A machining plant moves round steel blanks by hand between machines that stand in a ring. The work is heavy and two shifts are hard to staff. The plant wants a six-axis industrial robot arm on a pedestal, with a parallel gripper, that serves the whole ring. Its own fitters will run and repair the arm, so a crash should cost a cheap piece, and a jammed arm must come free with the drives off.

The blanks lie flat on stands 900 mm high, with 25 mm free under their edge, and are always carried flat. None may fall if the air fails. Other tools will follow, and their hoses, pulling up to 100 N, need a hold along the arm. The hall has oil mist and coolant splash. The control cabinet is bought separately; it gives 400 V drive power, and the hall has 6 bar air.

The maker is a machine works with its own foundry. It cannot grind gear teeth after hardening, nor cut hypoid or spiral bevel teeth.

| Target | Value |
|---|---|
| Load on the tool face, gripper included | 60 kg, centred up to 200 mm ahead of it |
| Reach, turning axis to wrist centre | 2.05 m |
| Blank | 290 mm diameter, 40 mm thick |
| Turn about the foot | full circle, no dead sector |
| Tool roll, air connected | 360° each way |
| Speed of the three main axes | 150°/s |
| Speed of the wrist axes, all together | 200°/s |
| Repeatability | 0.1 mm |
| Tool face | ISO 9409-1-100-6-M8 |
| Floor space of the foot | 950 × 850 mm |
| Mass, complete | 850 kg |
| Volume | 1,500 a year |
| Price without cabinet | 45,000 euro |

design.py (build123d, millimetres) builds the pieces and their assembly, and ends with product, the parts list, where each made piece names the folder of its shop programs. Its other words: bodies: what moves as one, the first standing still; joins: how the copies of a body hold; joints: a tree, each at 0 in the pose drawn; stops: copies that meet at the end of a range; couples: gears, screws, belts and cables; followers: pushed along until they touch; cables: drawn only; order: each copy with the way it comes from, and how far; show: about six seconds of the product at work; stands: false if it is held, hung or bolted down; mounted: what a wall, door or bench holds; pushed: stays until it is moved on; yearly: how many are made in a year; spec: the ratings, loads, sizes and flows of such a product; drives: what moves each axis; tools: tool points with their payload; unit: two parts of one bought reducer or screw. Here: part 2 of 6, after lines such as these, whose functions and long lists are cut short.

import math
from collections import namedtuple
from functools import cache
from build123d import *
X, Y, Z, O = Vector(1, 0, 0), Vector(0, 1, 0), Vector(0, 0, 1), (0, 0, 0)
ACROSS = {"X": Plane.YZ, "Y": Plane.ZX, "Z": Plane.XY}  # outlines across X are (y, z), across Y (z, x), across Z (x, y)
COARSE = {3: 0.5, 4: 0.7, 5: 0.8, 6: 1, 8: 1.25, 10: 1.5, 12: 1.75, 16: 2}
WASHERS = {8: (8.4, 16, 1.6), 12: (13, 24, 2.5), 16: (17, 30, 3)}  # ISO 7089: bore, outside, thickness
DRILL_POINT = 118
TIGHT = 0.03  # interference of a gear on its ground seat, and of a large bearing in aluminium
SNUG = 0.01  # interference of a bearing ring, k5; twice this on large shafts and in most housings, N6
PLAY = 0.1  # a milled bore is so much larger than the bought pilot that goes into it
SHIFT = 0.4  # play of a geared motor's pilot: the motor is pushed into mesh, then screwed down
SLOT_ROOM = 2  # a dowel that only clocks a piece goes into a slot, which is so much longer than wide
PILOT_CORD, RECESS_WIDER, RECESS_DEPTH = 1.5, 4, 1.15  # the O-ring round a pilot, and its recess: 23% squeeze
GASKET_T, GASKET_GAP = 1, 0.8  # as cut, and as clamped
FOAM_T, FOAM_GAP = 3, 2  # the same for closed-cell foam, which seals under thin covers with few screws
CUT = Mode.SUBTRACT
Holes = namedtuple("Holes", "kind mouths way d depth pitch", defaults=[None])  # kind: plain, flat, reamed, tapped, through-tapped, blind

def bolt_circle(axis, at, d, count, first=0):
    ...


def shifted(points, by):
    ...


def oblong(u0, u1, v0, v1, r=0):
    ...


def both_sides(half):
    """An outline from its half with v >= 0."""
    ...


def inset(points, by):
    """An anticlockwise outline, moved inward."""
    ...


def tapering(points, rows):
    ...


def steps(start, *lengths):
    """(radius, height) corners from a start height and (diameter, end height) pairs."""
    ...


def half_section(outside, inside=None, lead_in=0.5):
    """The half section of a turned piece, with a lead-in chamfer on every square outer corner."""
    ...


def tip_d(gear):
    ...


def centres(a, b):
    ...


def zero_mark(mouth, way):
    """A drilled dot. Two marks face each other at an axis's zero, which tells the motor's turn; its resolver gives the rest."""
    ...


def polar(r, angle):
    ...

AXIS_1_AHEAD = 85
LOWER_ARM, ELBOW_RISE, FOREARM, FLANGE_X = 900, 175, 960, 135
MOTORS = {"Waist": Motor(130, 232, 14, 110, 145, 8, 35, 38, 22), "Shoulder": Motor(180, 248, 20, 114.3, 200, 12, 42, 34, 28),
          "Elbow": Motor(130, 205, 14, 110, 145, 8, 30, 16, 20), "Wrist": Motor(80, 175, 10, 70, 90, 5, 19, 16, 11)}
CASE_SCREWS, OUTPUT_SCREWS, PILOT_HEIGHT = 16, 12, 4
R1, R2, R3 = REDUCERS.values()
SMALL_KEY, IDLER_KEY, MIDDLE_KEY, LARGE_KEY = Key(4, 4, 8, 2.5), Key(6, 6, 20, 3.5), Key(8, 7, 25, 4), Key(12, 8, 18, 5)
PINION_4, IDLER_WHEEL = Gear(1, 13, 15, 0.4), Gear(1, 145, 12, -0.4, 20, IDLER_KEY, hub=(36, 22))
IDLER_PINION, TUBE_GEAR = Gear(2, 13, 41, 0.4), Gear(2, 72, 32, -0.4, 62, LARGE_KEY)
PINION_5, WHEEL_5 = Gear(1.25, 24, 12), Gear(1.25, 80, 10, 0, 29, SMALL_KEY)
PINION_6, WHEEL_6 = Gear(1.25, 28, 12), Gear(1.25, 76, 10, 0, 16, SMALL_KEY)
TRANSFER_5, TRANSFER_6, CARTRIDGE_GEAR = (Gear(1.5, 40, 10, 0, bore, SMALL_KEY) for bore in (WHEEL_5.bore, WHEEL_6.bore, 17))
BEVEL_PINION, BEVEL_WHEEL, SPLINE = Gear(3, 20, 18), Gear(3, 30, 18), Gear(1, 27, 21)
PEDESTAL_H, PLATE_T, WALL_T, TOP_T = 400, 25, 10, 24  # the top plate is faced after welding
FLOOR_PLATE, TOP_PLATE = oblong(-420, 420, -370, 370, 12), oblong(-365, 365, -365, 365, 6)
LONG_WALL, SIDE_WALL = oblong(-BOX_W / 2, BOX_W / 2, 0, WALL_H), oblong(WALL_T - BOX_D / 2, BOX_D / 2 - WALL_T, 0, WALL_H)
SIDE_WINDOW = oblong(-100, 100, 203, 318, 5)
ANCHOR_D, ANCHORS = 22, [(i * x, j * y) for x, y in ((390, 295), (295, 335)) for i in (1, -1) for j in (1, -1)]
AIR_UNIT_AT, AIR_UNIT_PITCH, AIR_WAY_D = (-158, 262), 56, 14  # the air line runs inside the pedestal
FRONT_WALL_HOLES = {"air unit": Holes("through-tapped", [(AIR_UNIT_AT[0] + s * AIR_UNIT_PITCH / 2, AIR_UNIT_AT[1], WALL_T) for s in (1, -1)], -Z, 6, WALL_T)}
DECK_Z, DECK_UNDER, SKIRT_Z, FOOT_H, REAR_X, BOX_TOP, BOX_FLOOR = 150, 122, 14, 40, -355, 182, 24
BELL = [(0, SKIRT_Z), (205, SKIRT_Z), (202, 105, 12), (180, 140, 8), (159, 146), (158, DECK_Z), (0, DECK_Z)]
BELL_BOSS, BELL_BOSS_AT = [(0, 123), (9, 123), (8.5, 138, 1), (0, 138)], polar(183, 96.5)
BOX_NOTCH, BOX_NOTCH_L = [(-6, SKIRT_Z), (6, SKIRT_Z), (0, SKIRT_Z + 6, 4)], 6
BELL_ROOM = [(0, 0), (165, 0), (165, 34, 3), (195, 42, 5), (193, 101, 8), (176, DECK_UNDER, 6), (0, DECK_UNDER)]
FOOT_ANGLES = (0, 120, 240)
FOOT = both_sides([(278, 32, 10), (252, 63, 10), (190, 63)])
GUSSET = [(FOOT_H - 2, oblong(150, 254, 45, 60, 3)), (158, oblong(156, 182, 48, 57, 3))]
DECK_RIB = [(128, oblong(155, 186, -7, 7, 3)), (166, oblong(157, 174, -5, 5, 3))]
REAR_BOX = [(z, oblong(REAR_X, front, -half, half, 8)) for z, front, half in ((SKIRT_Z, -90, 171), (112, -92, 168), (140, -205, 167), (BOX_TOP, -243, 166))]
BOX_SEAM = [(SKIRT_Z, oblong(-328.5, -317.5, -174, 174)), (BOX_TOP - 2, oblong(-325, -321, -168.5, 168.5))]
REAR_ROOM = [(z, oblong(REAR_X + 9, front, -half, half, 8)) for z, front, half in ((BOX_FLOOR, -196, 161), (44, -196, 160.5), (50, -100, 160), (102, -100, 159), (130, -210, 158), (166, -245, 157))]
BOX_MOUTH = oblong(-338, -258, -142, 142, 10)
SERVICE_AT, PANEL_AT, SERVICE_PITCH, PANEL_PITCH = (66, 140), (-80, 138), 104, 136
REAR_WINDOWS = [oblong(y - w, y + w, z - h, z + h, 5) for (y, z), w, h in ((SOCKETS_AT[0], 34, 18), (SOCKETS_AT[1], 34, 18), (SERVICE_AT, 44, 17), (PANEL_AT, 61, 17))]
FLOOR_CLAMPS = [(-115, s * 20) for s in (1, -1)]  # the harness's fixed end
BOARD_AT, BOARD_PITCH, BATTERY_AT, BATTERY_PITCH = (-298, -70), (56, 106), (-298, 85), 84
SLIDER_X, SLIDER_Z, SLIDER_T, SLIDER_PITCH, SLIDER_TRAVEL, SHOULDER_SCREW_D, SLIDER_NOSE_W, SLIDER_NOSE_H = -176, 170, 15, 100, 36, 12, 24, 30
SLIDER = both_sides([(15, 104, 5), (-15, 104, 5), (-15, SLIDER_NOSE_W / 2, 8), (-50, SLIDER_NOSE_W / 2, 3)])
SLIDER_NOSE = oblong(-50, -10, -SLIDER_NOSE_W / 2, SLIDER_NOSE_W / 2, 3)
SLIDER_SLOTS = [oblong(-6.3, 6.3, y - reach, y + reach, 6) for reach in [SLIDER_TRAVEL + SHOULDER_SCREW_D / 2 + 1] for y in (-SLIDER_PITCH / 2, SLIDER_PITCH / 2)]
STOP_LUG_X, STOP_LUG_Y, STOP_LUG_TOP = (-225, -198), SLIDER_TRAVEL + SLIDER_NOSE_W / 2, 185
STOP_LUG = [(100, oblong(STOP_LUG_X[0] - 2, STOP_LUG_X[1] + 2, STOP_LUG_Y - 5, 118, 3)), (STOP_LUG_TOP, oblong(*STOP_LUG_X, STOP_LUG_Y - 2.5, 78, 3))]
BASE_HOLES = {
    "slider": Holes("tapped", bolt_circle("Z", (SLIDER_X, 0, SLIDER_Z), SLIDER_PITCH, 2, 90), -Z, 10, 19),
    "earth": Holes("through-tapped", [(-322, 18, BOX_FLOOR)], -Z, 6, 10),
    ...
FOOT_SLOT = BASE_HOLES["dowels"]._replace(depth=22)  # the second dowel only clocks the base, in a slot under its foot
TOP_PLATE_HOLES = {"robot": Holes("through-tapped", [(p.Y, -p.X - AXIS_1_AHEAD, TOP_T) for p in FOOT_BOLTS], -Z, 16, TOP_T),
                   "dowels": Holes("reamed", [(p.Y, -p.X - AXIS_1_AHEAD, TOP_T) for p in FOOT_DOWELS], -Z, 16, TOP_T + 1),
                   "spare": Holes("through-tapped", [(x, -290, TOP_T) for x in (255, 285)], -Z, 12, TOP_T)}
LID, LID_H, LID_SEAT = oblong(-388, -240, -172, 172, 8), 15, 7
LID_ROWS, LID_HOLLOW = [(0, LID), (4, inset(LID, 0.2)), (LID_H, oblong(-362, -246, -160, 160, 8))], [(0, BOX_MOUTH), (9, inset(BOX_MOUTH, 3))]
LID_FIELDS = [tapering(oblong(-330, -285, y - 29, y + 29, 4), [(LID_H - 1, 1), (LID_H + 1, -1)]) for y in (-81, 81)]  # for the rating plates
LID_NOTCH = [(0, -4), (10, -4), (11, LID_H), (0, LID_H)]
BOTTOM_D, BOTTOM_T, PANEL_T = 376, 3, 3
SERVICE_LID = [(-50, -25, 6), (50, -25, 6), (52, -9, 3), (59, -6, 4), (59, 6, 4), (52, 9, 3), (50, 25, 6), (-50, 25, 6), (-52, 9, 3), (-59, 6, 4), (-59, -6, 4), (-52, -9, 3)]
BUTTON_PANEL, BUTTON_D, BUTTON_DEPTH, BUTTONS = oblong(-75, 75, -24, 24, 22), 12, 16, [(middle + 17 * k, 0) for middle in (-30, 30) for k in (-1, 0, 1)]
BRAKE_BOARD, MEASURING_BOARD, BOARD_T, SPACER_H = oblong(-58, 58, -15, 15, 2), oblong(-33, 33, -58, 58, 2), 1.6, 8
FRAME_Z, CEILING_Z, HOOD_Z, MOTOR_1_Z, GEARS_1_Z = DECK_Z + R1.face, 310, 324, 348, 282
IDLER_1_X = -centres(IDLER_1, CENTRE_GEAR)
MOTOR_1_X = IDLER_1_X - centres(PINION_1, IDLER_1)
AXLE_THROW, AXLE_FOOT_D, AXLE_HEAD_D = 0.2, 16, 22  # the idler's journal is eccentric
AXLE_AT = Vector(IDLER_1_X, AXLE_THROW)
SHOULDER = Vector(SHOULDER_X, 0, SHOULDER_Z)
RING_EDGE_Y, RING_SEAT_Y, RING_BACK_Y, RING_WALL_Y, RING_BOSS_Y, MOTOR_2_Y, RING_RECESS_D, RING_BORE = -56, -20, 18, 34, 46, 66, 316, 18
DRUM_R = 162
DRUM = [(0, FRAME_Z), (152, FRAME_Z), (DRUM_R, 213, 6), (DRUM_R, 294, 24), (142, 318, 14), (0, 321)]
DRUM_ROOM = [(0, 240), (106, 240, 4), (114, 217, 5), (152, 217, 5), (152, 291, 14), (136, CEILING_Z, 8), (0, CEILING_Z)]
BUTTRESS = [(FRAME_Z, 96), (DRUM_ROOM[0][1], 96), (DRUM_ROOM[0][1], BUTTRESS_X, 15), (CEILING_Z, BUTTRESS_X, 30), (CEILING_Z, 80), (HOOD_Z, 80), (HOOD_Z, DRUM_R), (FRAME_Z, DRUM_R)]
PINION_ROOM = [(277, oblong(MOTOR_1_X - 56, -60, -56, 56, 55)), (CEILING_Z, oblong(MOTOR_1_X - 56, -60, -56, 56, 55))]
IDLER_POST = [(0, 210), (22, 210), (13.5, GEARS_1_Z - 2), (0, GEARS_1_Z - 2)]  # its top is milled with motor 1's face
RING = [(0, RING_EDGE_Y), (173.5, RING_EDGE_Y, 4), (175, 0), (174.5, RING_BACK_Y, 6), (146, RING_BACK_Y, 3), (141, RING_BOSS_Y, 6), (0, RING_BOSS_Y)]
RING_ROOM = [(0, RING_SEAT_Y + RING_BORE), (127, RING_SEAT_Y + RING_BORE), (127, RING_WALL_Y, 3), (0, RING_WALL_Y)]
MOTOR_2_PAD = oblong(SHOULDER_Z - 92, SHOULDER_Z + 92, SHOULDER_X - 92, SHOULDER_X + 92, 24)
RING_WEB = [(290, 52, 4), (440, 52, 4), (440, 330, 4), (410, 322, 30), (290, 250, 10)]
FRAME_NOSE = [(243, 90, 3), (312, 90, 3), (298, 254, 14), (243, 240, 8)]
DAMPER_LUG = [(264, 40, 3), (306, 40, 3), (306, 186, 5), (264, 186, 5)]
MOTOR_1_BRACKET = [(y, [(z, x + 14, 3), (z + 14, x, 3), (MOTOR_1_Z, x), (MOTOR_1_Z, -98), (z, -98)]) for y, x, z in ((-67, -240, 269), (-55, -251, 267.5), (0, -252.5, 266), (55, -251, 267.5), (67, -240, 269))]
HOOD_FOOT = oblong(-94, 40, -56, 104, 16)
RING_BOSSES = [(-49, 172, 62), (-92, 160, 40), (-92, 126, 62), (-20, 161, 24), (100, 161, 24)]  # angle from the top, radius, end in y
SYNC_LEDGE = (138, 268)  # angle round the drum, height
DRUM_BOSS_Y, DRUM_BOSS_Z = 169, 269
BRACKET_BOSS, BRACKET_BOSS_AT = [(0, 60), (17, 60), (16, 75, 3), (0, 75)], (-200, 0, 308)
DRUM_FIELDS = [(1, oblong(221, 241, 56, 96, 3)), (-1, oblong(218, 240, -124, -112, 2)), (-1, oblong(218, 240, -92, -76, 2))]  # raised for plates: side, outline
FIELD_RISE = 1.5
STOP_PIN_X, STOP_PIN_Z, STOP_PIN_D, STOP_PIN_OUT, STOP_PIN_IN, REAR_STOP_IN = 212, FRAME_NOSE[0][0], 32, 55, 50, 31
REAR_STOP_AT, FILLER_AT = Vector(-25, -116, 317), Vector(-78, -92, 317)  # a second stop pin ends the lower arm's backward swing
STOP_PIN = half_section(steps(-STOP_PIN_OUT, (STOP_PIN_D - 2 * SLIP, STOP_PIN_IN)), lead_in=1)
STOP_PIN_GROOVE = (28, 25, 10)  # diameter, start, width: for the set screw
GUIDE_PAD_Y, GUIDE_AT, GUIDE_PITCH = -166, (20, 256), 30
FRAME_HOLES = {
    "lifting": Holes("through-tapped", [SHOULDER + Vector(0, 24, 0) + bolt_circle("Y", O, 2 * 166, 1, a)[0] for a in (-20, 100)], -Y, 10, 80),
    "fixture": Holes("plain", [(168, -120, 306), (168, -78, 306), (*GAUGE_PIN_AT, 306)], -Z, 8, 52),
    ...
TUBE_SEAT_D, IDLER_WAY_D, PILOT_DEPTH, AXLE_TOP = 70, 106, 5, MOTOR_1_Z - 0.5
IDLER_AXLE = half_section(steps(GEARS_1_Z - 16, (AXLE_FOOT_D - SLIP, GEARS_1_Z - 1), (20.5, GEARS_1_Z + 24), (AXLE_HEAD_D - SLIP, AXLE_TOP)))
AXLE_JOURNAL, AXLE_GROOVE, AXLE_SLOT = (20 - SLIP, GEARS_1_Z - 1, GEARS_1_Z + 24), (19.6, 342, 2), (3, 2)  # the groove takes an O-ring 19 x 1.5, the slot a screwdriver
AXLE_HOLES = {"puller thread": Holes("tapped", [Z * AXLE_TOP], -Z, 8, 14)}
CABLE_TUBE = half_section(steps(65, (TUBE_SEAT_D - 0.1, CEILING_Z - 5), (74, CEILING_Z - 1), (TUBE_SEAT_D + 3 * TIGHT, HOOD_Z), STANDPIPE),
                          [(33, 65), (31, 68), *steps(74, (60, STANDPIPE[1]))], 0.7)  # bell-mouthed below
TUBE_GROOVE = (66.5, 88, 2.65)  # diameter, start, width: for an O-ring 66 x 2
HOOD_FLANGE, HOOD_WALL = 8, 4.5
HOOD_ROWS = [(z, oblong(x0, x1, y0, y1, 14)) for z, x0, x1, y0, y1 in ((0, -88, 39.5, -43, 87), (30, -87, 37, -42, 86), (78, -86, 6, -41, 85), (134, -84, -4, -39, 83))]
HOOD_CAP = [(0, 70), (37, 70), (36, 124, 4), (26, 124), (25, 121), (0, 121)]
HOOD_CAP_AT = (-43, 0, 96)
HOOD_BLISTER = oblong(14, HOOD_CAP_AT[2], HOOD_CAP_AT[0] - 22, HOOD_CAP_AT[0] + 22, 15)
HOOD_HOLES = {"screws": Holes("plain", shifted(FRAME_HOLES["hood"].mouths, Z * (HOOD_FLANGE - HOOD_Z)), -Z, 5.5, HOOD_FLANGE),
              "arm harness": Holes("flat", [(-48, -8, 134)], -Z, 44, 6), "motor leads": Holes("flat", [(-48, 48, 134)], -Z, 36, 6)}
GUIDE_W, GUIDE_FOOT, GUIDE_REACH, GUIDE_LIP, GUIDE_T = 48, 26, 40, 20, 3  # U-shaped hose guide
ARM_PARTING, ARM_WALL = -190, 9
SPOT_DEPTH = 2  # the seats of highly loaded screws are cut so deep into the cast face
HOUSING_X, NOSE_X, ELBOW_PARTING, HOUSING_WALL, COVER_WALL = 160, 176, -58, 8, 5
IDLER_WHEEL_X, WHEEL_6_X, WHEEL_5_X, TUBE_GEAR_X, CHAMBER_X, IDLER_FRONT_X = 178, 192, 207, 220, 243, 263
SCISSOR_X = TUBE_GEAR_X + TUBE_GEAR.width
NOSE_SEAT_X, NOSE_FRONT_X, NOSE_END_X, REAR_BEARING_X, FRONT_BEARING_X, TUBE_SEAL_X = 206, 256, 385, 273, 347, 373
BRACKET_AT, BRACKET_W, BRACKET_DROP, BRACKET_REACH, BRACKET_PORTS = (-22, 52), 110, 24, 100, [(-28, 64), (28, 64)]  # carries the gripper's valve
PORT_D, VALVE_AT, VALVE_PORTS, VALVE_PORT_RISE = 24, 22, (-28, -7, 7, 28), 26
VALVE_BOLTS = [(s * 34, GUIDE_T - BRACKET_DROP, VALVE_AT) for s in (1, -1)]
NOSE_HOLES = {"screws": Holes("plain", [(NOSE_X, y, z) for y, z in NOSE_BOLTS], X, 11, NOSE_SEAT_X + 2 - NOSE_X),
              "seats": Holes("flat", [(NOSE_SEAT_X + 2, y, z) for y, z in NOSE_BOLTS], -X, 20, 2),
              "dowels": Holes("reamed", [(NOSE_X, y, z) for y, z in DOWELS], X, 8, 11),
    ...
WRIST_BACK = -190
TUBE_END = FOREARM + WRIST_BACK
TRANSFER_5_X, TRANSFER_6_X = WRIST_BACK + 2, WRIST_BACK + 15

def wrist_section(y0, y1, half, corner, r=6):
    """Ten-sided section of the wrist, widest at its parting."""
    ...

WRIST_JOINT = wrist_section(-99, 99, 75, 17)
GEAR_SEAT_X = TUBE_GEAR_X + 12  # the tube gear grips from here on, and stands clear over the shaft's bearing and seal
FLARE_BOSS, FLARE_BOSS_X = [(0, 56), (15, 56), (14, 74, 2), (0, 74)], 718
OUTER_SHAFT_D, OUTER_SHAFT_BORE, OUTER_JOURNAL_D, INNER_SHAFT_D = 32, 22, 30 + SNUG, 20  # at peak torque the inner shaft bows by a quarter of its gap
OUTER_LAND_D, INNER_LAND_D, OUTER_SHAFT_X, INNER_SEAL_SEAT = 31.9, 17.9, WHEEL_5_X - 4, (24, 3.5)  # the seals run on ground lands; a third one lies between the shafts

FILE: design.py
# three screws in each channel of the wrist, and two in a recess at each corner that is free of gears
CHANNEL_BOLTS, CORNER_BOLTS, WRIST_SEAT_X = [(y, 65) for y in (-17, 0, 17)], [(-78, 61), (-85, 43)], WRIST_BACK + 25
WRIST_BOLTS = [(s * y, s * z) for y, z in CHANNEL_BOLTS + CORNER_BOLTS for s in (1, -1)]
WRIST_DOWELS = [(-50, 58), (50, -58)]
TUBE_HOLES = {"wrist": Holes("tapped", [(TUBE_END, y, z) for y, z in WRIST_BOLTS], -X, 8, 20),
              "dowels": Holes("reamed", [(TUBE_END, y, z) for y, z in WRIST_DOWELS], -X, 8, 11),
              "clamp": Holes("tapped", [(FLARE_BOSS_X, 0, FLARE_BOSS[-1][1])], -Z, 8, 12),
              "zero": zero_mark((NOSE_END_X + 8, 0, 55.8), -Z)}
OUTER_SHAFT = half_section(steps(OUTER_SHAFT_X, (WHEEL_5.bore + TIGHT, WHEEL_5_X + 10), (OUTER_JOURNAL_D, TUBE_GEAR_X + 7), (OUTER_LAND_D, TUBE_GEAR_X + 15), (OUTER_SHAFT_D, TUBE_END - 15),
                                 (OUTER_LAND_D, TUBE_END - 7), (OUTER_JOURNAL_D, FOREARM + TRANSFER_5_X), (TRANSFER_5.bore + TIGHT, FOREARM + TRANSFER_5_X + 10)),
                           steps(OUTER_SHAFT_X, (INNER_SEAL_SEAT[0], OUTER_SHAFT_X + INNER_SEAL_SEAT[1]), (OUTER_SHAFT_BORE, FOREARM + TRANSFER_5_X + 10)))
POCKET_X = -150
CENTRE_BOSS_X = POCKET_X - 4
INNER_SHAFT = half_section(steps(NOSE_X - 8, (12 + SNUG, NOSE_X), (WHEEL_6.bore + TIGHT, WHEEL_6_X + 10), (INNER_LAND_D, WHEEL_6_X + 18), (INNER_SHAFT_D, FOREARM + TRANSFER_6_X),
                                 (TRANSFER_6.bore + TIGHT, FOREARM + CENTRE_BOSS_X - 0.5), (12 + SNUG, FOREARM + CENTRE_BOSS_X + 8)))

# ---------------------------------------------------------------- wrist
EAR_R, GAP_Y, COVER_Y, CAP_Y = 92, 27.5, 94, -110
EAR_BORE, LIP_BORE, FAR_SEAL_D, SEAL_Y = 160, 157, 155, 30  # each tilt seal is pressed against a shoulder
# Ring gear 6 is drawn against a needle thrust bearing by a tapered one, so that it stands as a stiff trunnion in the right ear. The tilt housing runs on it
# and on the side cover's journal in the left ear
RING_6_BACK, THRUST_BEARING, SHIM_T, TAIL_BEARING_Y, TAIL_WAY_D = -79, (65, 90, 5), 0.5, -89, 56
THRUST_Y, TAIL_END = RING_6_BACK - THRUST_BEARING[2] - SHIM_T, TAIL_BEARING_Y - 15
EARS = [(0, CAP_Y), (48, CAP_Y), (77, -90, 20), (90, -62, 40), (EAR_R, -GAP_Y), (EAR_R, COVER_Y), (0, COVER_Y)]
CHEEKS = [(WRIST_BACK, WRIST_JOINT), (WRIST_SEAT_X, WRIST_JOINT), (-158, wrist_section(-98, 98, 69, 17)), (-140, wrist_section(-97, 97, 68, 18)),
          (-100, wrist_section(-92, 92, 63, 20)), (-30, wrist_section(-76, 88, 80, 22))]
CHANNEL_Z, CAST_SEAT_X = 42, WRIST_SEAT_X + SPOT_DEPTH
CHANNEL_FLARE = [(z, [(CAST_SEAT_X, -half, 3), (-100, -half, 20), (-60, -GAP_Y + 2), (-60, GAP_Y - 2), (-100, half, 20), (CAST_SEAT_X, half, 3)]) for z, half in ((CHANNEL_Z + 1, GAP_Y - 1), (90, 50))]
CORNER_RECESS = tapering([(CAST_SEAT_X + 1, -110), (-100, -110), (-112, -66, 10), (CAST_SEAT_X + 1, -66, 5)], [(31, 0), (80, -1.2)])
# the screws' seats are back-faced, parallel to the joint, in scallops that open outward
SCALLOP_D, SCALLOP_W, SCALLOP_WAYS = 60, 10, [90] * len(CHANNEL_BOLTS) + [135, 180]
SCALLOPS = [(Vector(WRIST_SEAT_X, s * y, s * z) + out * ((SCALLOP_D - WASHERS[8][1] - 1) / 2), out)
            for (y, z), angle in zip(CHANNEL_BOLTS + CORNER_BOLTS, SCALLOP_WAYS) for s in (1, -1) for out in [Vector(0, *polar(s, angle))]]
CHEEK_BOSS, CHEEK_BOSS_AT = [(0, -106), (9, -106, 2), (11, -90), (0, -90)], (-125, 0, 0)
EAR_ROOM = [(0, -82), (54, -82), (70, -78, 5), (74.5, -58, 20), (74.5, 33), (77, 36), (77, COVER_Y), (0, COVER_Y)]
HYPOID_OFFSET = 25
CARTRIDGE_ANGLE = math.degrees(math.asin(HYPOID_OFFSET / centres(TRANSFER_5, CARTRIDGE_GEAR)))
CARTRIDGES = [Vector(0, *polar(s * centres(TRANSFER_5, CARTRIDGE_GEAR), CARTRIDGE_ANGLE)) for s in (1, -1)]
POCKET_D, CENTRE_POCKET_D, CARTRIDGE_D, CARTRIDGE_X, CARTRIDGE_END, CARTRIDGE_CIRCLE, PASSAGE_D = 72, 68, 50, POCKET_X - 8, -96, 60, 29
POCKET_WALL = 6  # stands round each gear pocket where it passes the screws' channel, and keeps the oil in
CARTRIDGE_FLANGE_D, CARTRIDGE_SHIM_BORE = 70, CARTRIDGE_D + 0.5  # the shim under the flange is chosen from 0.2 to 0.8, in steps of 0.05, to set the hypoid pinion's mounting distance
CARTRIDGE = half_section(steps(CARTRIDGE_X, (CARTRIDGE_FLANGE_D, POCKET_X - SHIM_T), (CARTRIDGE_D - 0.04, CARTRIDGE_END)), steps(CARTRIDGE_X, (42 - 2 * SNUG, CARTRIDGE_X + 15), (36, CARTRIDGE_END - 15), (42 - 2 * SNUG, CARTRIDGE_END)))
CARTRIDGE_SCREWS = 4  # they hold the flange on its shim against the hypoid pinion's thrust
CARTRIDGE_HOLES = {"screws": Holes("plain", bolt_circle("Z", (0, 0, CARTRIDGE_X), CARTRIDGE_CIRCLE, CARTRIDGE_SCREWS), Z, 5.5, 8)}
COVER_CIRCLE, CAP_CIRCLE, CAP_BORE = 172, 76, 62 - 2 * SNUG
# side, y, the ear's diameter there, depth of thread: the left ear is a thin wall with oil behind it, and its hole stays blind
EAR_MOUNT_ANGLE, EAR_MOUNTS = 55, [("right", -50, 181.5, 8), ("left", 50, 2 * EAR_R, 5)]
FORK_HOLES = {
    "screws": Holes("plain", [(WRIST_BACK, y, z) for y, z in WRIST_BOLTS], X, 9, 25),
    "top mount": Holes("tapped", [(-135, 66, 67.5)], -Z, 12, 10), "side mount": Holes("tapped", [(-108, 93, 36)], -Y, 8, 7),
    **{f"{side} ear mount": Holes("tapped", bolt_circle("Y", Y * y, d, 1, EAR_MOUNT_ANGLE), bolt_circle("Y", O, -2, 1, EAR_MOUNT_ANGLE)[0], 8, depth) for side, y, d, depth in EAR_MOUNTS},
    "clamp": Holes("tapped", shifted([CHEEK_BOSS_AT], Y * CHEEK_BOSS[0][1]), Y, 8, 12),
    "zero": zero_mark((0, GAP_Y + 5, EAR_R), -Z),
    "dowels": Holes("reamed", [(WRIST_BACK, y, z) for y, z in WRIST_DOWELS], X, 8, 11),
    "cartridges": Holes("tapped", [p for k, at in enumerate(CARTRIDGES) for p in bolt_circle("X", at + X * POCKET_X, CARTRIDGE_CIRCLE, CARTRIDGE_SCREWS, CARTRIDGE_ANGLE + 180 * (k + 1))], X, 5, 14),
    "cover": Holes("tapped", bolt_circle("Y", (0, COVER_Y, 0), COVER_CIRCLE, 8, 22.5), -Y, 5, 10),
    "cap": Holes("tapped", bolt_circle("Y", (0, CAP_Y, 0), CAP_CIRCLE, 4, 45), Y, 5, 11)}
TILT_END, TILT_BEARING_Y, HUB_BEARING_Y, HUB_END = 69, 64, -51, -66
SIDE_COVER = half_section(steps(TILT_BEARING_Y, (40 + 2 * SNUG, TILT_BEARING_Y + 16), (62, 88), (EAR_BORE - 0.06, COVER_Y), (2 * EAR_R, COVER_Y + 10)), lead_in=1)
SIDE_COVER_GROOVE = (EAR_BORE - 2.5, 90, 2)  # for an O-ring 157 x 1.5
SIDE_COVER_HOLES = {"screws": Holes("plain", bolt_circle("Z", (0, 0, COVER_Y + 10), COVER_CIRCLE, 8, 22.5), -Z, 5.5, 10),
                    "heads": Holes("flat", bolt_circle("Z", (0, 0, COVER_Y + 10), COVER_CIRCLE, 8, 22.5), -Z, 9, 5.5),
                    "plug seat": Holes("flat", [(0, 0, COVER_Y + 10)], -Z, 22, 4),
                    "plug": Holes("tapped", [(0, 0, COVER_Y + 6)], -Z, 16, 13, 1.5),
                    "oil way": Holes("plain", [(0, 0, COVER_Y - 10)], -Z, 10, COVER_Y - 10 - TILT_BEARING_Y)}
BEARING_CAP = half_section(steps(CAP_Y - 8, (88, CAP_Y), (CAP_BORE - 0.08, CAP_Y + 4)), steps(CAP_Y - 8, (0, CAP_Y - 5.5), (36, CAP_Y + 1), (52, CAP_Y + 4)))
CAP_GROOVE = (59.5, CAP_Y + 0.5, 2)  # for an O-ring 59 x 1.5
BEARING_CAP_HOLES = {"screws": Holes("plain", bolt_circle("Z", (0, 0, CAP_Y - 8), CAP_CIRCLE, 4, 45), Z, 5.5, 8),
                     "heads": Holes("flat", bolt_circle("Z", (0, 0, CAP_Y - 8), CAP_CIRCLE, 4, 45), Z, 9, 5)}
TILT_R, RING_5_SPIGOT = 78, 74
TILT_OUTSIDE = [(42, HUB_END), (42, -48), (52, -40), *steps(-40, (140, -26), (2 * TILT_R, 26), (140, 40), (104, TILT_END))]
TILT_HOUSING = half_section(TILT_OUTSIDE, steps(HUB_END, (72 - 2 * SNUG, HUB_BEARING_Y), (67, 0), (RING_5_SPIGOT, TILT_END)), 1)
# the bevel wheel goes in edgewise through two slots, and then back into its own bearing
WHEEL_ROOM, WHEEL_WAY, WHEEL_SHIFT = [(0, -37.5), (42, -37.5, 3), (49, -29, 3), (49, 3, 3), (34, 12), (0, 12)], oblong(-48, 48, -9, 9, 8), 28
FLANGE_FRONT_X, FLANGE_REAR_X, FLANGE_WAY_D, FLANGE_SEAT_D, FLANGE_SEAL_D, FLANGE_SEAL_X, MOUTH_D, MOUTH_X = 52, -44, 43, 47 - 2 * SNUG, 48, 68, 56, 73
CROSS_BORE = [(0, -TILT_R), *steps(-TILT_R, (MOUTH_D, -MOUTH_X)), (FLANGE_SEAT_D / 2 + 0.5, -MOUTH_X),
              *steps(0.5 - MOUTH_X, (FLANGE_SEAT_D, FLANGE_REAR_X), (FLANGE_WAY_D, FLANGE_FRONT_X), (FLANGE_SEAT_D, FLANGE_SEAL_X - 0.5)),
              *steps(FLANGE_SEAL_X, (FLANGE_SEAL_D, MOUTH_X - 0.5)), (FLANGE_SEAL_D / 2 + 0.5, MOUTH_X), *steps(MOUTH_X, (MOUTH_D, TILT_R)), (0, TILT_R)]
PINION_SHANK_D, WASHER_T = 25, 4
PINION_NUT = (20, 1, 2 - TAIL_END, WASHER_T + 6.5 - TAIL_END)  # thread, pitch, from, to
CLAMP_WASHER = half_section(steps(0, (47, WASHER_T)), steps(0, (20.2, WASHER_T)))
RING_5_CIRCLE = 92
SHIM_D, SHIM_BORE = 103, RING_5_SPIGOT + 1  # a shim behind each ring gear and the bevel wheel is chosen to set its play
TILT_HOLES = {"ring gear": Holes("tapped", bolt_circle("Y", (0, TILT_END, 0), RING_5_CIRCLE, 8, 22.5), -Y, 6, 12),
              "zero 5": zero_mark((0, 21, TILT_R), -Z), "zero 6": zero_mark(*(bolt_circle("Y", O, d, 1, 67)[0] for d in (2 * TILT_R, -2)))}
# Air crosses axis 6 in a sleeve that floats on the flange shaft's ground neck: two channels between three greased O-rings, each over a cross hole in the neck.
# The head of a shoulder screw in the tilt housing keeps the sleeve from turning; it has a little end float between this head and the neck's cone
SWIVEL_BORE, SWIVEL_X, SWIVEL_END, SWIVEL_HALF, SWIVEL_FLOAT = 40, 86, 112, 26, 0.3
SWIVEL = [(-SWIVEL_HALF, -20, 6), (-8, -44, 6), (8, -44, 6), (SWIVEL_HALF, -20, 20), (SWIVEL_HALF, 25, 24), (-SWIVEL_HALF, 25, 8)]
NECK_D, SWIVEL_CORD, SWIVEL_GROOVE_W, SWIVEL_CHANNEL_D = SWIVEL_BORE - PLAY, 1.5, 2, 43
SWIVEL_GROOVE_D = NECK_D + 2.5  # for O-rings 40 x 1.5: 17% squeeze
SWIVEL_SEALS, SWIVEL_CHANNELS, SWIVEL_PORT_Z = (97, 103, 109), (100, 106), 13
SWIVEL_GROOVES = [*((SWIVEL_GROOVE_D, x) for x in SWIVEL_SEALS), *((SWIVEL_CHANNEL_D, x) for x in SWIVEL_CHANNELS)]  # diameter, middle
SWIVEL_PORTS = [Vector(-SWIVEL_HALF, s * SWIVEL_PORT_Z, x) for s, x in zip((-1, 1), SWIVEL_CHANNELS)]
SWIVEL_SCREW_Z, SWIVEL_SCREW_X, SWIVEL_SCREW_IN, SWIVEL_SCREW_OUT, SWIVEL_HEAD_D = -34, 67, 11, 25.5, 13  # ISO 7379, 8 x 20
SWIVEL_HOLES = {"head": Holes("flat", [(0, SWIVEL_SCREW_Z, SWIVEL_X)], Z, SWIVEL_HEAD_D + 0.5, SWIVEL_SCREW_X + SWIVEL_SCREW_OUT + SWIVEL_FLOAT - SWIVEL_X),
                "ports": Holes("tapped", SWIVEL_PORTS, X, 5, 5.2), "ways": Holes("plain", SWIVEL_PORTS, X, 1.8, 10)}
SWIVEL_SCREW_HOLES = {"seat": Holes("flat", [(MOUTH_X, 0, SWIVEL_SCREW_Z)], -X, 10, MOUTH_X - SWIVEL_SCREW_X),
                      "thread": Holes("tapped", [(SWIVEL_SCREW_X, 0, SWIVEL_SCREW_Z)], -X, 6, SWIVEL_SCREW_IN + 2)}  # in the tilt housing
# tool face to ISO 9409-1-100-6-M8
FLANGE_D, FLANGE_RECESS, FLANGE_CIRCLE, RECESS_X = 125, 63, 100, FLANGE_X - 7
FLANGE_NUT = (20, 1, FLANGE_REAR_X - 21, FLANGE_REAR_X - 14)  # thread, pitch, from, to
SPLINE_X, SEAL_LAND_D = -40, 38
SPLINE_NECK, NECK_CONE = (24, SPLINE_X + SPLINE.width, 11), 12  # diameter, start, width: the hob runs out here, and a cone leads on
FLANGE_SHAFT = half_section(steps(FLANGE_NUT[2], (20, FLANGE_NUT[3] + 2), (20 + SNUG, SPLINE_X), (tip_d(SPLINE), FLANGE_FRONT_X), (30 + SNUG, FLANGE_FRONT_X + 12), (SEAL_LAND_D, 76), (NECK_D, SWIVEL_END))
                            + [(23, 115), (48, 115), (FLANGE_D / 2, 129), (FLANGE_D / 2, FLANGE_X)],  # the neck ends in a short cone behind the flange
                            steps(FLANGE_NUT[2], (0, RECESS_X), (FLANGE_RECESS, FLANGE_X)))
AIR_WAY_AT = 9  # two ways run this far beside the axis, from the swivel's channels to ports in the recess
FLANGE_PORTS = [Vector(s * AIR_WAY_AT, 0, RECESS_X) for s in (1, -1)]
FLANGE_HOLES = {"tool": Holes("through-tapped", bolt_circle("Z", (0, 0, FLANGE_X), FLANGE_CIRCLE, 6), -Z, 8, 20),
                "dowel": Holes("reamed", bolt_circle("Z", (0, 0, FLANGE_X), FLANGE_CIRCLE, 1, 90), -Z, 8, 11),
                "air ways": Holes("blind", FLANGE_PORTS, -Z, 4.2, 30), "air ports": Holes("tapped", FLANGE_PORTS, -Z, 5, 6),
                **{f"cross hole {n}": Holes("blind", [(s * NECK_D / 2, 0, x)], X * -s, 2.5, NECK_D / 2 - AIR_WAY_AT) for n, s, x in zip((1, 2), (1, -1), SWIVEL_CHANNELS)},  # edges polished
                "zero": zero_mark((0, NECK_D / 2, 81), -Y)}

# key, shaft diameter, middle of the seat
KEY_SEATS = {"tube": [(LARGE_KEY, TUBE_GEAR.bore, (GEAR_SEAT_X + SCISSOR_X) / 2)], "idler 4": [(IDLER_KEY, IDLER_WHEEL.bore, IDLER_WHEEL_X + 11)],
             "outer shaft": [(SMALL_KEY, WHEEL_5.bore, WHEEL_5_X + 5), (SMALL_KEY, TRANSFER_5.bore, FOREARM + TRANSFER_5_X + 5)],
             "inner shaft": [(SMALL_KEY, WHEEL_6.bore, WHEEL_6_X + 5), (SMALL_KEY, TRANSFER_6.bore, FOREARM + TRANSFER_6_X + 5)],
             "bevel": [(MIDDLE_KEY, PINION_SHANK_D, 15 - HUB_END)]}

# ---------------------------------------------------------------- gripper; z runs on from the wrist centre, x across the jaws
GRIPPER_Z, GRIPPER_H, GRIPPER_L, GRIPPER_W = 152, 75, 190, 100
FINGER_X, FINGER_T, FINGER_END, STROKE = 110, 24, 275, (-15, 20)
POST_X, POST_T, POST_W, POST_Z, JAW_Z, JAW_T, LIP_T = 170, 25, 90, 232, 312, 12, 6
SPACER_AT = [(s * 15, 252) for s in (1, -1)]
ADAPTER_D, ADAPTER_BORE = 118, 44  # the bore is room for the flange's two air elbows
ADAPTER = half_section(steps(FLANGE_X - 5, (FLANGE_RECESS - 0.04, FLANGE_X), (ADAPTER_D, GRIPPER_Z)), steps(FLANGE_X - 5, (ADAPTER_BORE, GRIPPER_Z)))
GRIPPER_BOLTS = [(i * 26, j * 11) for i in (1, -1) for j in (1, -1)]
GRIPPER_DOWELS = [(0, s * 30, GRIPPER_Z) for s in (1, -1)]
# A check valve in each port keeps the grip if the air fails. A tee at its inlet pilots the other one open, so that the far side of the pistons vents
GRIPPER_PORTS, CHECK_VALVE_L, TEE_L = Holes("flat", [(s * 9, -GRIPPER_W / 2, 165) for s in (1, -1)], Y, 5, 5), 18, 22
PILOT_AT, BRANCH_AT, SIDE_PORT_L, AIR_STUD_L = 6, 12, 16, 4
AIR_TUBE_D, AIR_TUBE_BORE, TUBE_IN, FITTING_L = 4, 2.5, 10, 14  # a tube goes so far into its push-in fitting
ADAPTER_TUBE_HOLES = Holes("plain", shifted(FLANGE_PORTS, Vector(0, -math.sqrt(ADAPTER_D ** 2 / 4 - AIR_WAY_AT ** 2), BRANCH_AT)), Y, 6, 40)
# The twin tube to the gripper has a clamp on the nose, one on the forearm's flare and one on the fork's right cheek. Between the first two it is a pre-formed
# spiral round the forearm, which closes and opens as axis 4 turns. From the third it stands in a free bow to the swivel, which takes up axis 5
TWIN_D, TUBE_CLAMP_RISE = 6, 14
TUBE_CLAMPS = {"nose": (NOSE_HOLES["boss"], X), "flare": (TUBE_HOLES["clamp"], Vector(1, -2, 0).normalized()), "cheek": (FORK_HOLES["clamp"], X)}  # thread, way of the tube

SPIRAL_R, SPIRAL_X, SPIRAL_END, SPIRAL_START, SPIRAL_TURNS = 85, 360, 690, 180, 3.625
ADAPTER_HOLES = {"screws": Holes("plain", bolt_circle("Z", (0, 0, GRIPPER_Z), FLANGE_CIRCLE, 6), -Z, 9, GRIPPER_Z - FLANGE_X),
                 "heads": Holes("flat", bolt_circle("Z", (0, 0, GRIPPER_Z), FLANGE_CIRCLE, 6), -Z, 14, 9),
                 "dowel": Holes("reamed", bolt_circle("Z", (0, 0, GRIPPER_Z), FLANGE_CIRCLE, 1, 90), -Z, 8, GRIPPER_Z - FLANGE_X + 1),
                 "gripper dowels": Holes("reamed", GRIPPER_DOWELS, -Z, 8, 11),
                 "gripper": Holes("tapped", [(x, y, GRIPPER_Z) for x, y in GRIPPER_BOLTS], -Z, 6, 13)}
JAW_SPACER = half_section(steps(0, (16, POST_X - FINGER_X - FINGER_T)), steps(0, (10, POST_X - FINGER_X - FINGER_T)))
POST, POST_WINDOW = oblong(-POST_W / 2, POST_W / 2, POST_Z, JAW_Z), oblong(-20, 20, 266, 298, 8)
JAW_BOLTS = [(POST_X + POST_T / 2, s * 32) for s in (1, -1)]
LIP_BOLTS = [(135, s * 128) for s in (1, -1)]
POST_HOLES = {"screws": Holes("plain", [(POST_X + POST_T, y, z) for y, z in SPACER_AT], -X, 9, POST_T),
              "heads": Holes("flat", [(POST_X + POST_T, y, z) for y, z in SPACER_AT], -X, 14, 9),
              "jaw": Holes("tapped", [(x, y, JAW_Z) for x, y in JAW_BOLTS], -Z, 8, 20)}
JAW = both_sides([(POST_X + POST_T, 60, 10), (165, 150, 10), (85, 150, 4), (85, 128, 4), (160, 62, 130)])
JAW_LIP = both_sides([(POST_X + POST_T, 60, 10), (165, 150, 10), (68, 150, 4), (68, 122, 4), (144, 56, 115)])
JAW_HOLES = {"lip": Holes("through-tapped", [(x, y, JAW_T) for x, y in LIP_BOLTS], -Z, 6, JAW_T)}


# ================================================================ features
def outline(points, plane=Plane.XY):
    """A sketch through (u, v) corners; a third number rounds the corner."""
    runs = []
    for a, b, c in zip(points[-1:] + points[:-1], points, points[1:] + points[:1]):
        corner = Vector(b[:2])
        if len(b) > 2 and b[2]:
            u, v = (Vector(a[:2]) - corner).normalized(), (Vector(c[:2]) - corner).normalized()
            half = math.acos(u.dot(v)) / 2
            back = b[2] / math.tan(half)
            runs.append([corner + u * back, corner + (u + v).normalized() * (b[2] / math.sin(half) - b[2]), corner + v * back])
        else:
            runs.append([corner])
    edges = []
    for run, following in zip(runs, runs[1:] + runs[:1]):
        if len(run) > 1:
            edges.append(Edge.make_three_point_arc(*run))
        edges.append(Edge.make_line(run[-1], following[0]))
    return plane * Face(Wire(edges))


def across(axis, at=O, height=0):
    return Plane(Vector(at), ACROSS[axis].x_dir, ACROSS[axis].z_dir).offset(height)


def turn(profile, axis="Z", at=O, mode=Mode.ADD):
    """Revolves (radius, height) corners about an axis."""
    plane = across(axis, at)
    revolve(outline(profile, Plane(plane.origin, plane.x_dir, -plane.y_dir)), Axis(plane.origin, plane.z_dir), mode=mode)


def disc(d, start, end, axis="Z", at=O, mode=Mode.ADD):
    turn([(0, start), (d / 2, start), (d / 2, end), (0, end)], axis, at, mode)


def seat(d, mouth, floor, axis="Z", at=O, lead_in=0.5):
    """A bore with a lead-in chamfer at its mouth."""
    inward = math.copysign(lead_in, floor - mouth)
    turn([(0, mouth), (d / 2 + lead_in, mouth), (d / 2, mouth + inward), (d / 2, floor), (0, floor)], axis, at, CUT)


def sealed_seat(d, mouth, floor, axis="Z", at=O):
    """A pilot's bore, with the recess for an O-ring at its mouth."""
    step = mouth + math.copysign(RECESS_DEPTH, floor - mouth)
    disc(d + RECESS_WIDER, *sorted((mouth, step)), axis, at, CUT)
    seat(d, step, floor, axis, at)


def slab(points, start, end, axis="Z", mode=Mode.ADD):
    extrude(outline(points, across(axis, height=start)), end - start, dir=ACROSS[axis].z_dir, mode=mode)


def stack(rows, axis="Z", mode=Mode.ADD, ruled=True):
    """Lofts through (height, outline) rows."""
    return loft([outline(points, across(axis, height=h)) for h, points in rows], ruled=ruled, mode=mode)


def round_the_axis(rows, angles):
    feature = stack(rows, mode=Mode.PRIVATE)
    with Locations([Rot(0, 0, angle) for angle in angles]):
        add(feature)


def pegs(mouths, way, d, length, mode=Mode.ADD):
    add([Solid.make_cylinder(d / 2, length, Plane(Vector(p), z_dir=way)) for p in mouths], mode=mode)


def pitch_of(holes):
    return holes.pitch or COARSE[holes.d]


def drill_of(holes):
    """Diameter and full depth of the drill that goes before a tap or reamer."""
    if holes.kind == "reamed":
        return holes.d - (0.2 if holes.d <= 13 else 0.5), holes.depth + 1
    if holes.kind == "tapped":
        return round(holes.d - pitch_of(holes) + 0.01, 1), holes.depth + 2 * pitch_of(holes)
    if holes.kind == "through-tapped":
        return round(holes.d - pitch_of(holes) + 0.01, 1), holes.depth
    return holes.d, holes.depth


def drill(*patterns):
    """Cuts hole patterns; threads are drawn at their major diameter."""
    for holes in patterns:
        profile = [(0, -0.5), (holes.d / 2, -0.5), (holes.d / 2, holes.depth), (0, holes.depth)]
        if holes.kind in ("tapped", "reamed"):
            d, depth = drill_of(holes)
            profile[-1:] = [(d / 2, holes.depth), (d / 2, depth), (0, depth + d / 2 / math.tan(math.radians(DRILL_POINT / 2)))]
        if holes.kind == "blind":
            profile[-1] = (0, holes.depth + holes.d / 2 / math.tan(math.radians(DRILL_POINT / 2)))
        tool = Solid.revolve(outline(profile, Plane.XZ), 360, Axis.Z)
        add([Plane(Vector(p), z_dir=holes.way) * tool for p in holes.mouths], mode=CUT)


def dowel_slot(holes, spigot=None):
    """Draws the last dowel hole out along the line to what places the piece: the first dowel, or a spigot."""
    first, second = Vector(spigot or holes.mouths[0]), Vector(holes.mouths[-1])
    with BuildSketch(Plane(second, first - second, holes.way)) as slot:
        SlotOverall(holes.d + SLOT_ROOM, holes.d)
    extrude(slot.sketch, holes.depth, mode=CUT)


def turned_piece(profile, holes=None, groove=None, keys=()):
    """A turned piece with its holes, an O-ring groove (diameter, start, width) and key seats (key, shaft diameter, middle)."""
    with BuildPart() as piece:
        turn(profile)
        if groove:
            turn(oblong(groove[0] / 2, groove[0] / 2 + 3, groove[1], groove[1] + groove[2]), mode=CUT)
        for key in keys:
            key_seat(*key)
        drill(*(holes or {}).values())
    return piece.part


def key_seat(key, shaft_d, middle, axis="Z", mode=CUT):
    plane = across(axis, height=middle)
    with BuildSketch(Plane(plane.origin + plane.x_dir * (shaft_d / 2 - key.sunk), plane.z_dir, plane.x_dir)) as slot:
        SlotOverall(key.length, key.width)
    extrude(slot.sketch, key.height, mode=mode)


def flat_piece(points, thickness, round_holes=(), windows=(), holes=None):
    """A piece cut from plate: round holes are (diameter, [centres])."""
    with BuildPart() as piece:
        slab(points, 0, thickness)
        for window in windows:
            slab(window, 0, thickness, mode=CUT)
        for d, at in round_holes:
            pegs(at, Z, d, thickness, CUT)
        drill(*(holes or {}).values())
    return piece.part


# ================================================================ pedestal
def make_floor_plate():
    return flat_piece(FLOOR_PLATE, PLATE_T, [(ANCHOR_D, ANCHORS)])


def make_top_plate():
    return flat_piece(TOP_PLATE, TOP_T, [(3 * AIR_WAY_D, [(0, -AXIS_1_AHEAD)])], holes=TOP_PLATE_HOLES)


def make_front_wall():
    return flat_piece(LONG_WALL, WALL_T, [(AIR_WAY_D, [AIR_UNIT_AT])], holes=FRONT_WALL_HOLES)


def make_rear_wall():
    return flat_piece(LONG_WALL, WALL_T)


def make_side_wall():
    return flat_piece(SIDE_WALL, WALL_T, windows=[SIDE_WINDOW])


# ================================================================ base
@cache
def base_skin():
    with BuildPart() as skin:
        turn(BELL)
        stack(REAR_BOX)
        stack(BOX_SEAM)
        turn(BELL_BOSS, at=BELL_BOSS_AT)
        for p in BASE_HOLES["slider"].mouths:
            turn([(0, -45), (14, -45), (12, 0), (0, 0)], at=p)
        turn([(0, -36), (11, -36), (10, 0), (0, 0)], at=BASE_HOLES["gauge pin"].mouths[0])
        round_the_axis(tapering(FOOT, [(0, 0), (FOOT_H, 1.2)]), FOOT_ANGLES)
        for side in (1, -1):
            for rows, angles in ((GUSSET, FOOT_ANGLES), (STOP_LUG, [0])):
                round_the_axis([(z, [(x, side * y, r) for x, y, r in points]) for z, points in rows], angles)
        round_the_axis(DECK_RIB, [k * 360 / CASE_SCREWS for k in range(CASE_SCREWS)])
    return skin.part


@cache
def base_room():
    with BuildPart() as room:
        turn(BELL_ROOM)
        stack(REAR_ROOM)
        slab(BOX_MOUTH, BOX_TOP - 20, BOX_TOP + 20)
        for window in REAR_WINDOWS:
            slab(window, REAR_X - 5, REAR_X + 15, "X")
    return room.part


def make_base():
    with BuildPart() as base:
        add(base_skin())
        add(base_room(), mode=CUT)
        slab(BOX_NOTCH, REAR_X, REAR_X + BOX_NOTCH_L, "X", CUT)
        seat(R1.body_d + PLAY, DECK_Z, DECK_UNDER - 1)
        slab(oblong(STOP_LUG_X[0] - 3, STOP_LUG_X[1] + 3, -STOP_LUG_Y, STOP_LUG_Y), SLIDER_Z - 1, STOP_LUG_TOP, mode=CUT)
        drill(*BASE_HOLES.values())
        dowel_slot(FOOT_SLOT)
    return base.part


@cache
def box_lid_skin():
    with BuildPart() as skin:
        stack(LID_ROWS)
        stack(LID_HOLLOW, mode=CUT)
        for field in LID_FIELDS:
            stack(field, mode=CUT)
        turn(LID_NOTCH, at=X * (LID[0][0] - 2), mode=CUT)
    return skin.part


LID_HOLES = {"screws": Holes("plain", shifted(BASE_HOLES["lid"].mouths, Z * -BOX_TOP), Z, 6.6, LID_H),
             "heads": Holes("flat", shifted(BASE_HOLES["lid"].mouths, Z * (LID_H - BOX_TOP)), -Z, 11, LID_H - LID_SEAT)}


def make_box_lid():
    with BuildPart() as lid:
        add(box_lid_skin())
        drill(*LID_HOLES.values())
    return lid.part


def make_bottom_plate():
    with BuildPart() as plate:
        disc(BOTTOM_D, 0, BOTTOM_T)
        disc(AIR_WAY_D, 0, BOTTOM_T, mode=CUT)
        pegs(shifted(BASE_HOLES["bottom plate"].mouths, Z * -SKIRT_Z), Z, 6.6, BOTTOM_T, CUT)
        pegs(FLOOR_CLAMPS, Z, 8.5, BOTTOM_T, CUT)
    return plate.part


def make_service_lid():
    return flat_piece(SERVICE_LID, PANEL_T, [(4.5, bolt_circle("Z", O, SERVICE_PITCH, 2))])


def make_button_panel():
    return flat_piece(BUTTON_PANEL, PANEL_T, [(4.5, bolt_circle("Z", O, PANEL_PITCH, 2)), (BUTTON_D + 0.2, BUTTONS)])


# outline, opening and screw holes of the gaskets that close the base's and the frame's electrics; each lies on a milled face
GASKETS = {"Lid gasket": (REAR_BOX[-1][1], BOX_MOUTH, (6.6, shifted(BASE_HOLES["lid"].mouths, Z * -BOX_TOP))),
           "Service gasket": (SERVICE_LID, oblong(-44, 44, -17, 17, 5), (4.5, bolt_circle("Z", O, SERVICE_PITCH, 2))),
           "Panel gasket": (BUTTON_PANEL, oblong(-61, 61, -17, 17, 5), (4.5, bolt_circle("Z", O, PANEL_PITCH, 2))),
           "Hood gasket": (HOOD_FOOT, inset(HOOD_ROWS[0][1], HOOD_WALL), (5.5, shifted(FRAME_HOLES["hood"].mouths, Z * -HOOD_Z)))}


def gasket(rim, opening, screw_holes, thickness):
    return flat_piece(rim, thickness, [screw_holes], [opening])


def make_lid_gasket():
    return gasket(*GASKETS["Lid gasket"], GASKET_T)


def make_service_gasket():
    return gasket(*GASKETS["Service gasket"], FOAM_T)


def make_panel_gasket():
    return gasket(*GASKETS["Panel gasket"], FOAM_T)


def make_hood_gasket():
    return gasket(*GASKETS["Hood gasket"], FOAM_T)


def make_bottom_gasket():
    with BuildPart() as ring:
        turn(oblong(BELL_ROOM[1][0], BOTTOM_D / 2, 0, FOAM_T))
        pegs(shifted(BASE_HOLES["bottom plate"].mouths, Z * -SKIRT_Z), Z, 6.6, FOAM_T, CUT)
    return ring.part


def make_stop_slider():
    with BuildPart() as slider:
        add(flat_piece(SLIDER, SLIDER_T, windows=SLIDER_SLOTS))
        slab(SLIDER_NOSE, SLIDER_T, SLIDER_NOSE_H)
    return slider.part


def make_brake_board():
    return flat_piece(BRAKE_BOARD, BOARD_T)


def make_measuring_board():
    return flat_piece(MEASURING_BOARD, BOARD_T, [(3.2, shifted(BASE_HOLES["board"].mouths, -Vector(*BOARD_AT, BOX_FLOOR)))])


# ================================================================ frame
def drum_field(side, rim):
    with BuildPart() as field:
        slab(rim, 0, side * 2 * DRUM_R, "Y")
        turn(oblong(DRUM_R - 3, DRUM_R + FIELD_RISE, FRAME_Z, CEILING_Z), mode=Mode.INTERSECT)
    return field.part


@cache
def frame_skin():
    with BuildPart() as skin:
        turn(DRUM)
        turn(RING, "Y", SHOULDER)
        stack(tapering(RING_WEB, [(RING_EDGE_Y + 3, 2), (0, 0), (RING_BACK_Y - 3, 1)]), "Y")
        stack(tapering(FRAME_NOSE, [(-50, 2), (0, 0), (62, 2), (74, 10)]), "Y")
        stack(tapering(DAMPER_LUG, [(-138, 3), (-40, 0)]), "Y")
        stack(tapering(MOTOR_2_PAD, [(RING_BOSS_Y - 4, 0), (MOTOR_2_Y, 1)]), "Y")
        stack(MOTOR_1_BRACKET, "Y")
        turn([(0, 154), (13, 154), (12, DRUM_BOSS_Y, 2), (0, DRUM_BOSS_Y)], "Y", Z * DRUM_BOSS_Z)
        turn(BRACKET_BOSS, "Y", BRACKET_BOSS_AT)
        add([drum_field(*field) for field in DRUM_FIELDS])
        slab(HOOD_FOOT, CEILING_Z + 2, HOOD_Z)
        for angle, radius, end in RING_BOSSES:
            turn([(0, -30), (12, -30, 3), (13, 0), (11.5, end, 3), (0, end)], "Y", bolt_circle("Y", SHOULDER, 2 * radius, 1, angle)[0])
        stack(tapering(oblong(GUIDE_AT[1] - 18, GUIDE_AT[1] + 18, GUIDE_AT[0] - 28, GUIDE_AT[0] + 28, 5), [(GUIDE_PAD_Y, 1), (-150, 0)]), "Y")
        round_the_axis([(SYNC_LEDGE[1] - 14, oblong(150, 158, -22, 22, 2)), (SYNC_LEDGE[1], oblong(150, 178, -22, 22, 2)), (SYNC_LEDGE[1] + 7, oblong(150, 178, -22, 22, 2))], SYNC_LEDGE[:1])
    return skin.part


@cache
def frame_room():
    with BuildPart() as room:
        turn(DRUM_ROOM)
        stack(PINION_ROOM)
        slab(BUTTRESS, -DRUM_R, DRUM_R, "Y", CUT)
        turn(IDLER_POST, at=(IDLER_1_X, 0, 0), mode=CUT)
        pegs([REAR_STOP_AT], -Z, STOP_PIN_D + 16, 44, CUT)
        slab(oblong(REAR_STOP_AT.X - 6, REAR_STOP_AT.X + 6, -DRUM_R, REAR_STOP_AT.Y), REAR_STOP_AT.Z - 40, REAR_STOP_AT.Z, mode=CUT)
        pegs([FILLER_AT], -Z, 30, FRAME_HOLES["filler"].depth, CUT)
    return room.part


def make_frame():
    with BuildPart() as frame:
        add(frame_skin())
        add(frame_room(), mode=CUT)
        turn(RING_ROOM, "Y", SHOULDER, CUT)
        disc(RING_RECESS_D, RING_EDGE_Y - 1, RING_SEAT_Y, "Y", SHOULDER, CUT)
        seat(R2.body_d + PLAY, RING_SEAT_Y, RING_SEAT_Y + RING_BORE + 1, "Y", SHOULDER)
        sealed_seat(MOTORS["Shoulder"].pilot + PLAY, MOTOR_2_Y, RING_WALL_Y - 1, "Y", SHOULDER)
        sealed_seat(R1.pilot + PLAY, FRAME_Z, DRUM_ROOM[0][1] + 1)
        disc(IDLER_WAY_D, CEILING_Z - 1, MOTOR_1_Z, at=(MOTOR_1_X, 0, 0), mode=CUT)
        sealed_seat(MOTORS["Waist"].pilot + SHIFT, MOTOR_1_Z, MOTOR_1_Z - PILOT_DEPTH, at=(MOTOR_1_X, 0, 0))
        disc(TUBE_SEAT_D, CEILING_Z - 1, HOOD_Z, mode=CUT)
        seat(AXLE_HEAD_D, MOTOR_1_Z, CEILING_Z - 1, at=AXLE_AT)
        drill(*FRAME_HOLES.values())
    return frame.part


def make_idler_axle():
    (journal_d, start, end), (width, depth) = AXLE_JOURNAL, AXLE_SLOT
    with BuildPart() as axle:
        add(turned_piece(IDLER_AXLE, AXLE_HOLES, AXLE_GROOVE))
        turn(oblong(journal_d / 2, AXLE_HEAD_D, start, end), at=Y * -AXLE_THROW, mode=CUT)
        slab(oblong(-AXLE_HEAD_D, AXLE_HEAD_D, -width / 2, width / 2), AXLE_TOP - depth, AXLE_TOP, mode=CUT)
    return axle.part


def make_cable_tube():
    return turned_piece(CABLE_TUBE, groove=TUBE_GROOVE)


def make_stop_pin():
    return turned_piece(STOP_PIN, groove=STOP_PIN_GROOVE)


@cache
def cable_hood_skin():
    with BuildPart() as skin:
        stack(tapering(HOOD_FOOT, [(0, 0), (HOOD_FLANGE, 0.3)]))
        stack(HOOD_ROWS)
        turn(HOOD_CAP, "Y", HOOD_CAP_AT)
        stack(tapering(HOOD_BLISTER, [(80, 0), (102, 2)]), "Y")
    return skin.part


@cache
def cable_hood_room():
    top = HOOD_ROWS[-1][0]
    with BuildPart() as room:
        stack([(min(z, top - HOOD_WALL), inset(points, HOOD_WALL)) for z, points in HOOD_ROWS])
        disc(62, 60, 116, "Y", HOOD_CAP_AT)
        slab(inset(HOOD_BLISTER, HOOD_WALL + 2), 60, 102 - HOOD_WALL, "Y")
    return room.part


def make_cable_hood():
    with BuildPart() as hood:
        add(cable_hood_skin())
        add(cable_hood_room(), mode=CUT)
        drill(*HOOD_HOLES.values())
    return hood.part


def make_hose_guide():
    t, low = GUIDE_T, -GUIDE_FOOT
    with BuildPart() as guide:
        slab([(10, 0), (10, t), (low + t, t, t), (low + t, GUIDE_REACH - t, t), (low + GUIDE_LIP, GUIDE_REACH - t), (low + GUIDE_LIP, GUIDE_REACH), (low, GUIDE_REACH, 2 * t), (low, 0, 2 * t)], -GUIDE_W / 2, GUIDE_W / 2, "X")
        pegs(bolt_circle("Z", O, GUIDE_PITCH, 2), Z, 6.6, t, CUT)
    return guide.part


def make_coupling_bracket():
    t, low = GUIDE_T, -BRACKET_DROP
    with BuildPart() as bracket:
        slab([(10, 0), (10, t), (low + t, t, t), (low + t, BRACKET_REACH), (low, BRACKET_REACH), (low, 0, 2 * t)], -BRACKET_W / 2, BRACKET_W / 2, "X")
        pegs(bolt_circle("Z", O, GUIDE_PITCH, 2), Z, 6.6, t, CUT)
        pegs([(x, low, z) for x, z in BRACKET_PORTS], Y, PORT_D, t, CUT)
        pegs(VALVE_BOLTS, -Y, 4.5, t, CUT)
    return bracket.part


# ================================================================ lower arm
def arm_half(half, outer, knee, inner):
    """(x, y) corners of the front half of the beam's section."""
    return [(half - 32, outer, 14), (half - 1, outer + 30, 14), (half, ARM_PARTING), (half - 1, knee, 14), (half - 32, inner, 8)]


def arm_section(*sizes):
    front = arm_half(*sizes)
    return front + [(-x, *rest) for x, *rest in front[::-1]]
